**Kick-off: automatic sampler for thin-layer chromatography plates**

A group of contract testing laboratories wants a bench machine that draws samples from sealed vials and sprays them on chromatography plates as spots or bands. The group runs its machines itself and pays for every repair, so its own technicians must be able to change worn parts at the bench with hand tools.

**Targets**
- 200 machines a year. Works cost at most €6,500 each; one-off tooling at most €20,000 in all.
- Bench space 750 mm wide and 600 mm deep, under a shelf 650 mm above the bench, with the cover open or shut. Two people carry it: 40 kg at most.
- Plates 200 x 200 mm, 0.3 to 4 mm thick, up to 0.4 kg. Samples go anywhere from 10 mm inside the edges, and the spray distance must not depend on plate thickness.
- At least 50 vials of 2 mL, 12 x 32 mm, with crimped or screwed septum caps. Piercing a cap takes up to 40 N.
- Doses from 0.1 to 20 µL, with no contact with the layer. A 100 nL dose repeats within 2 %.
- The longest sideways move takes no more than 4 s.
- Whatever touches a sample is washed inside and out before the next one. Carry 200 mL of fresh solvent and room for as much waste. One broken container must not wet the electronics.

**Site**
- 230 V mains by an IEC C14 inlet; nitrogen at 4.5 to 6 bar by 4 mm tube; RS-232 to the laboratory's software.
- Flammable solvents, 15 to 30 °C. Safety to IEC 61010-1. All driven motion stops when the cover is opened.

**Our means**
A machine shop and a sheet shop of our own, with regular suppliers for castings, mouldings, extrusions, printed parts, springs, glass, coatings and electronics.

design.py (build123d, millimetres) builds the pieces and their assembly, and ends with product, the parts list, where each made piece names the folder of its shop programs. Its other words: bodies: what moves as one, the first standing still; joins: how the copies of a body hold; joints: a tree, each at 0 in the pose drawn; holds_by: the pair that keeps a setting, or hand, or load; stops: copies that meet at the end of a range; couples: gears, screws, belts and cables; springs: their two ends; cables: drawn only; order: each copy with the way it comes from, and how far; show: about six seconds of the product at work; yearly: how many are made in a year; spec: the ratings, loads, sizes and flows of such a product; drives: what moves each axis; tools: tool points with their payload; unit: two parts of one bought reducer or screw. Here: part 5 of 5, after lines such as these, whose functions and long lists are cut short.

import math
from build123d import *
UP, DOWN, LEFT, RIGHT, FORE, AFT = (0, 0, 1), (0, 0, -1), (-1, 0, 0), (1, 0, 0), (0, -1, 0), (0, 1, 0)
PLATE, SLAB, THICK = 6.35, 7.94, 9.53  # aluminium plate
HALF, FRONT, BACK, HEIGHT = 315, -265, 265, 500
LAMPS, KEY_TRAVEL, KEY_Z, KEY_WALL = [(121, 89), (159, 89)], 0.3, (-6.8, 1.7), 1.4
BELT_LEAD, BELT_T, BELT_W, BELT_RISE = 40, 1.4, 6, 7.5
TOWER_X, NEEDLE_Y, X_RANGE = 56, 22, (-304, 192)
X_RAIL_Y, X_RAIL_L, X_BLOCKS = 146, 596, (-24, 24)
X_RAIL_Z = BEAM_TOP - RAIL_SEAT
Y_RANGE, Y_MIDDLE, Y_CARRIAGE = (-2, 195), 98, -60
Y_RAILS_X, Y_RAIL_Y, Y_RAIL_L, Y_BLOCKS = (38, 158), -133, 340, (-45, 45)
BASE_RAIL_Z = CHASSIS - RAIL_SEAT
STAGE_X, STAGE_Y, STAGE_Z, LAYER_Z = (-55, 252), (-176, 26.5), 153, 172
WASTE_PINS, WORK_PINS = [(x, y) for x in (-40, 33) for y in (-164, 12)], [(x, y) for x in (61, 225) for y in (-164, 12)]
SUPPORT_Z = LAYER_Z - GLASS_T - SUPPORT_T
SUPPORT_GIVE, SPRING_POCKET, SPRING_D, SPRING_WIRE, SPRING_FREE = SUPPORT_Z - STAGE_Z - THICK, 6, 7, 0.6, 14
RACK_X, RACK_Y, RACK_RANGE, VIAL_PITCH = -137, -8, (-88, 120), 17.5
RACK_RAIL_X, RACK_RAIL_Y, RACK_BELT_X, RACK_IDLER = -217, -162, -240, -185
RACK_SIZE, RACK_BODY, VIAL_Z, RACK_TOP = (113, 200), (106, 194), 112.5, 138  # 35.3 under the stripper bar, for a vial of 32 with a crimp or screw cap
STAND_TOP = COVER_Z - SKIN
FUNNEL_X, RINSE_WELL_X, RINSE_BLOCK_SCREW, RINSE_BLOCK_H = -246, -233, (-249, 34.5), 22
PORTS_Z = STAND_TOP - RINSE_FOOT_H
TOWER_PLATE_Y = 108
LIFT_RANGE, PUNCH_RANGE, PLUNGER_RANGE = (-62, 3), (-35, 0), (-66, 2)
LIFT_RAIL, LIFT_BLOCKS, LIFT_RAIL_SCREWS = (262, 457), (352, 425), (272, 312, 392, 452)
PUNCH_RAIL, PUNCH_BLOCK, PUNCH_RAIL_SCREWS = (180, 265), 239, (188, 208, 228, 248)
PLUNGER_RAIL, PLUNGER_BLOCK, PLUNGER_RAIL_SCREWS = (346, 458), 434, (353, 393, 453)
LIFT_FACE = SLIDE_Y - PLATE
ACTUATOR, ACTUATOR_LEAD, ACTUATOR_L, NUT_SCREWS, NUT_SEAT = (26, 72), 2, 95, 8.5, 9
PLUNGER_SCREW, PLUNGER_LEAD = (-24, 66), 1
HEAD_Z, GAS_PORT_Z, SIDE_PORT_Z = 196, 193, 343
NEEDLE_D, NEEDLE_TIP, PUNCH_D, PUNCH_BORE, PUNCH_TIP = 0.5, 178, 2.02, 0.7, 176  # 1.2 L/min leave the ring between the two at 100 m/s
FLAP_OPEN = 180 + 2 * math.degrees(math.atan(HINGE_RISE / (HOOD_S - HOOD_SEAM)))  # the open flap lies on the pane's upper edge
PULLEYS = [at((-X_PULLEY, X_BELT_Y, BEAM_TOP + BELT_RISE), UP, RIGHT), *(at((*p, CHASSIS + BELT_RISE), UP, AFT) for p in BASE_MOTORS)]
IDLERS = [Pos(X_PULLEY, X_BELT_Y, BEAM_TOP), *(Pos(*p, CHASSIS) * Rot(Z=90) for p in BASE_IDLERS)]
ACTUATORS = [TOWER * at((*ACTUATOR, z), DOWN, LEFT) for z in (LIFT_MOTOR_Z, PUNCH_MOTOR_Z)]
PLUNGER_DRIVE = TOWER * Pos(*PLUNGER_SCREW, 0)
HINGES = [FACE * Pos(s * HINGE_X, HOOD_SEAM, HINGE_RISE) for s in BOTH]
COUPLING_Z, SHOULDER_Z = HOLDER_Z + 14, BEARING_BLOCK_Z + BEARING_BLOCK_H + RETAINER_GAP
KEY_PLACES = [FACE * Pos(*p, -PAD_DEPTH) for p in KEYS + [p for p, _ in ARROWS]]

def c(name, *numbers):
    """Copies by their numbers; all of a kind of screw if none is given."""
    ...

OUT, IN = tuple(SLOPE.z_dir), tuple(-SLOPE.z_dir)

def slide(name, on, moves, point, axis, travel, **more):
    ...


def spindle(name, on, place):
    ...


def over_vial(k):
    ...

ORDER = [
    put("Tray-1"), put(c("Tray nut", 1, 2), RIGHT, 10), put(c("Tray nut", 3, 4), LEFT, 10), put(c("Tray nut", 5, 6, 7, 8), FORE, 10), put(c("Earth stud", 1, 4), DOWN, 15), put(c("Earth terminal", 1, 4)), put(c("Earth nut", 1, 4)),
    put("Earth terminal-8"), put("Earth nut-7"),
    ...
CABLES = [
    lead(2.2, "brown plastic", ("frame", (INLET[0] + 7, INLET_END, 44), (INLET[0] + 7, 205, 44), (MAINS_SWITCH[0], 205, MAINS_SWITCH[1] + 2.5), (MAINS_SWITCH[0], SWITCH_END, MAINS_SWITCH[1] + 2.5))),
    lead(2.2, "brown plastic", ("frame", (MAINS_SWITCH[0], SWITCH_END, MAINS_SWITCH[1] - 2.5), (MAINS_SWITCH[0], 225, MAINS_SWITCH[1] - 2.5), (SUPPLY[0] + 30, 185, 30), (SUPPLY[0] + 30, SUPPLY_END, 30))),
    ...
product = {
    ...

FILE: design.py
    "joints": [
        slide("x", "frame", "tower", (TOWER_X, X_RAIL_Y, X_RAIL_Z + 8), RIGHT, X_RANGE),
        slide("stage", "frame", "stage", (Y_RAILS_X[0], Y_CARRIAGE, BASE_RAIL_Z + 6), AFT, Y_RANGE),
        slide("rack", "frame", "rack", (RACK_RAIL_X, RACK_Y, BASE_RAIL_Z + 6), AFT, RACK_RANGE),
        slide("lift", "tower", "lift", (TOWER_X, TOWER_PLATE_Y - 4, sum(LIFT_BLOCKS) / 2), UP, LIFT_RANGE, after=over_vial(13)),
        slide("punch", "tower", "punch", (TOWER_X + ACTUATOR[0], TOWER_PLATE_Y - 4, PUNCH_BLOCK), UP, PUNCH_RANGE, after=over_vial(13)),
        slide("plunger", "lift", "plunger", (TOWER_X + PLUNGER_SCREW[0], LIFT_FACE - 4, PLUNGER_BLOCK), UP, PLUNGER_RANGE),
        # with no plate in it, a support rises 1 further, until it meets the lips
        slide("waste support", "stage", "waste support", (*WASTE_PINS[0], STAGE_Z), UP, (-SUPPORT_GIVE, 0)),
        slide("work support", "stage", "work support", (*WORK_PINS[0], STAGE_Z), UP, (-SUPPORT_GIVE, 0)),
        {"name": "flap", "type": "hinge", "on": "frame", "moves": "flap", "at": list(HINGES[0].position), "axis": list(LEFT), "range": [0, FLAP_OPEN], "holds_by": ["Fixed leaf-1", "Moving leaf-1"]},
        *(slide(f"key {k}", "frame", f"key {k}", place.position, OUT, (-KEY_TRAVEL, 0), holds_by=[f"Key switch-{k}", f"Key stem-{k}"]) for k, place in enumerate(KEY_PLACES, 1)),
        *(spindle(f"{axis} rotor", "frame", place) for axis, place in zip(("x", "stage", "rack"), PULLEYS)),
        *(spindle(f"{axis} idler", "frame", place * Pos(Z=BELT_RISE)) for axis, place in zip(("x", "stage", "rack"), IDLERS)),
        spindle("lift rotor", "tower", ACTUATORS[0]), spindle("punch rotor", "tower", ACTUATORS[1]), spindle("plunger rotor", "lift", PLUNGER_DRIVE * Pos(Z=SHOULDER_Z - 5)),
    ],
    "stops": [
        *({"joint": joint, "at": end, "between": [piece, f"Buffer-{2 * k + i + 1}"]} for k, (joint, travel, blocks) in enumerate((
            ("x", X_RANGE, c("X block", 1, 2)), ("stage", Y_RANGE, c("Y block", 3, 4)), ("rack", RACK_RANGE, c("Rack block", 1, 2)),
            ("lift", LIFT_RANGE, c("Lift block", 1, 2)), ("punch", PUNCH_RANGE, c("Punch block", 1, 1)), ("plunger", PLUNGER_RANGE, c("Plunger block", 1, 1))))
          for i, (end, piece) in enumerate(zip(travel, blocks))),
        *(stop for k, name in enumerate(("Waste", "Work"), 1) for stop in (
            {"joint": f"{name.lower()} support", "at": 0, "between": [f"Layer plate-{k}", f"{name} ledge-1"]},
            {"joint": f"{name.lower()} support", "at": -SUPPORT_GIVE, "between": [f"{name} support-1", "Stage plate-1"]})),
        *({"joint": f"key {k}", "at": end, "between": [f"Key stem-{k}", f"Key switch-{k}"]} for k in range(1, 8) for end in (-KEY_TRAVEL, 0)),
        {"joint": "flap", "at": 0, "between": ["Flap-1", "Hood side-1"]}, {"joint": "flap", "at": FLAP_OPEN, "between": ["Flap-1", "Front pane-1"]},
    ],
    "couples": [
        *(couple for k, (axis, belt, sign) in enumerate((("x", "X belt-1", -1), ("stage", "Y belt-1", 1), ("rack", "Y belt-2", -1)), 1) for couple in (
            {"follows": f"{axis} rotor", "drive": axis, "ratio": sign * 360 / BELT_LEAD, "between": [f"Pulley-{k}", f"Belt anchor-{k}"], "belt": belt},
            {"follows": f"{axis} idler", "drive": f"{axis} rotor", "between": [f"Idler-{k}", f"Pulley-{k}"], "belt": belt})),
        *({"follows": f"{axis} rotor", "drive": axis, "ratio": -360 / ACTUATOR_LEAD, "between": [f"Actuator screw-{k}", f"Actuator nut-{k}"], "unit": True} for k, axis in enumerate(("lift", "punch"), 1)),
        {"follows": "plunger rotor", "drive": "plunger", "ratio": -360 / PLUNGER_LEAD, "between": ["Plunger lead screw-1", "Plunger lead nut-1"], "unit": True},
    ],
    "springs": [{"copy": f"Support spring-{k}", "from": ["stage", [x, y, STAGE_Z + THICK - SPRING_POCKET]], "to": ["waste support" if k < 5 else "work support", [x, y, SUPPORT_Z]]}
                for k, (x, y) in enumerate(WASTE_PINS + WORK_PINS, 1)],
    "drives": [
        *({"joint": axis, "by": [f"Belt motor-{k}", f"Belt motor rotor-{k}"], "rated": 35, "peak": 48, "speed": 200} for k, axis in enumerate(("x", "stage", "rack"), 1)),
        {"joint": "lift", "by": ["Actuator motor-1", "Actuator screw-1"], "rated": 40, "peak": 100, "speed": 40},
        {"joint": "punch", "by": ["Actuator motor-2", "Actuator screw-2"], "rated": 40, "peak": 100, "speed": 30},
        {"joint": "plunger", "by": ["Plunger motor-1", "Plunger motor rotor-1"], "rated": 50, "peak": 150, "speed": 10},
    ],

    "tools": [{"on": "Needle-1", "at": [TOWER_X, NEEDLE_Y, NEEDLE_TIP], "payload_kg": 0.001}, {"on": "Stage plate-1", "at": [150, -75, STAGE_Z + THICK], "payload_kg": 0.4},
              {"on": "Rack-1", "at": [RACK_X, RACK_Y, RACK_TOP], "payload_kg": 0.3}],
    "cables": CABLES,
    "order": ORDER,
    # The punch pierces alone: the needle follows inside it, 7 behind its point, and comes out only when the punch is through. It leaves its guide only when the syringe is changed.
    "show": [
        {"move": {**over_vial(9), "plunger": -65}, "seconds": 1}, {"move": {"punch": -34, "lift": -28}, "seconds": 0.5}, {"move": {"lift": -60}, "seconds": 0.3}, {"move": {"plunger": -15}, "seconds": 0.6},
        {"move": {"punch": -24}, "seconds": 0.2}, {"move": {"punch": 0, "lift": 0}, "seconds": 0.5}, {"move": {"x": 14, "stage": 182, "rack": 0}, "seconds": 1}, {"move": {"punch": -3, "lift": -5}, "seconds": 0.2},
        {"move": {"x": 80, "plunger": -55}, "seconds": 0.9, "steady": True}, {"move": {"punch": 0, "lift": 0}, "seconds": 0.2}, {"move": {"x": FUNNEL_X - TOWER_X, "stage": 0}, "seconds": 1},
        {"move": {"lift": -11, "plunger": -65}, "seconds": 0.3}, {"move": {"lift": 0}, "seconds": 0.2}, {"move": {"x": RINSE_WELL_X - TOWER_X}, "seconds": 0.2},
        {"move": {"lift": -30}, "seconds": 0.3}, {"move": {"plunger": 0}, "seconds": 0.3}, {"move": {"lift": 0}, "seconds": 0.3}, {"move": {"x": 0}, "seconds": 0.8},
    ],
    "spec": {"size": [2 * HALF, BACK - FRONT, HEIGHT], "grams": 36000, "volts": 230, "watts": 50,
             "loads": [{"on": "Punch-1", "newtons": 40, "way": list(UP)}, {"on": "Rack-1", "newtons": 40, "way": list(DOWN)}],
             "flows": [{"of": "nitrogen", "bar": 3, "in": [TOWER_X + 12, NEEDLE_Y, GAS_PORT_Z], "out": [TOWER_X, NEEDLE_Y, PUNCH_TIP + 1.5]},
                       {"of": "methanol", "bar": 0, "in": [RINSE_WELL_X, NEEDLE_Y, PORTS_Z - 8], "out": [RINSE_WELL_X, NEEDLE_Y, STAND_TOP + RINSE_BLOCK_H - 2]},
                       {"of": "methanol", "bar": 0, "in": [FUNNEL_X, NEEDLE_Y, STAND_TOP + RINSE_BLOCK_H - 2], "out": [FUNNEL_X, NEEDLE_Y, PORTS_Z - 8]}]},
}
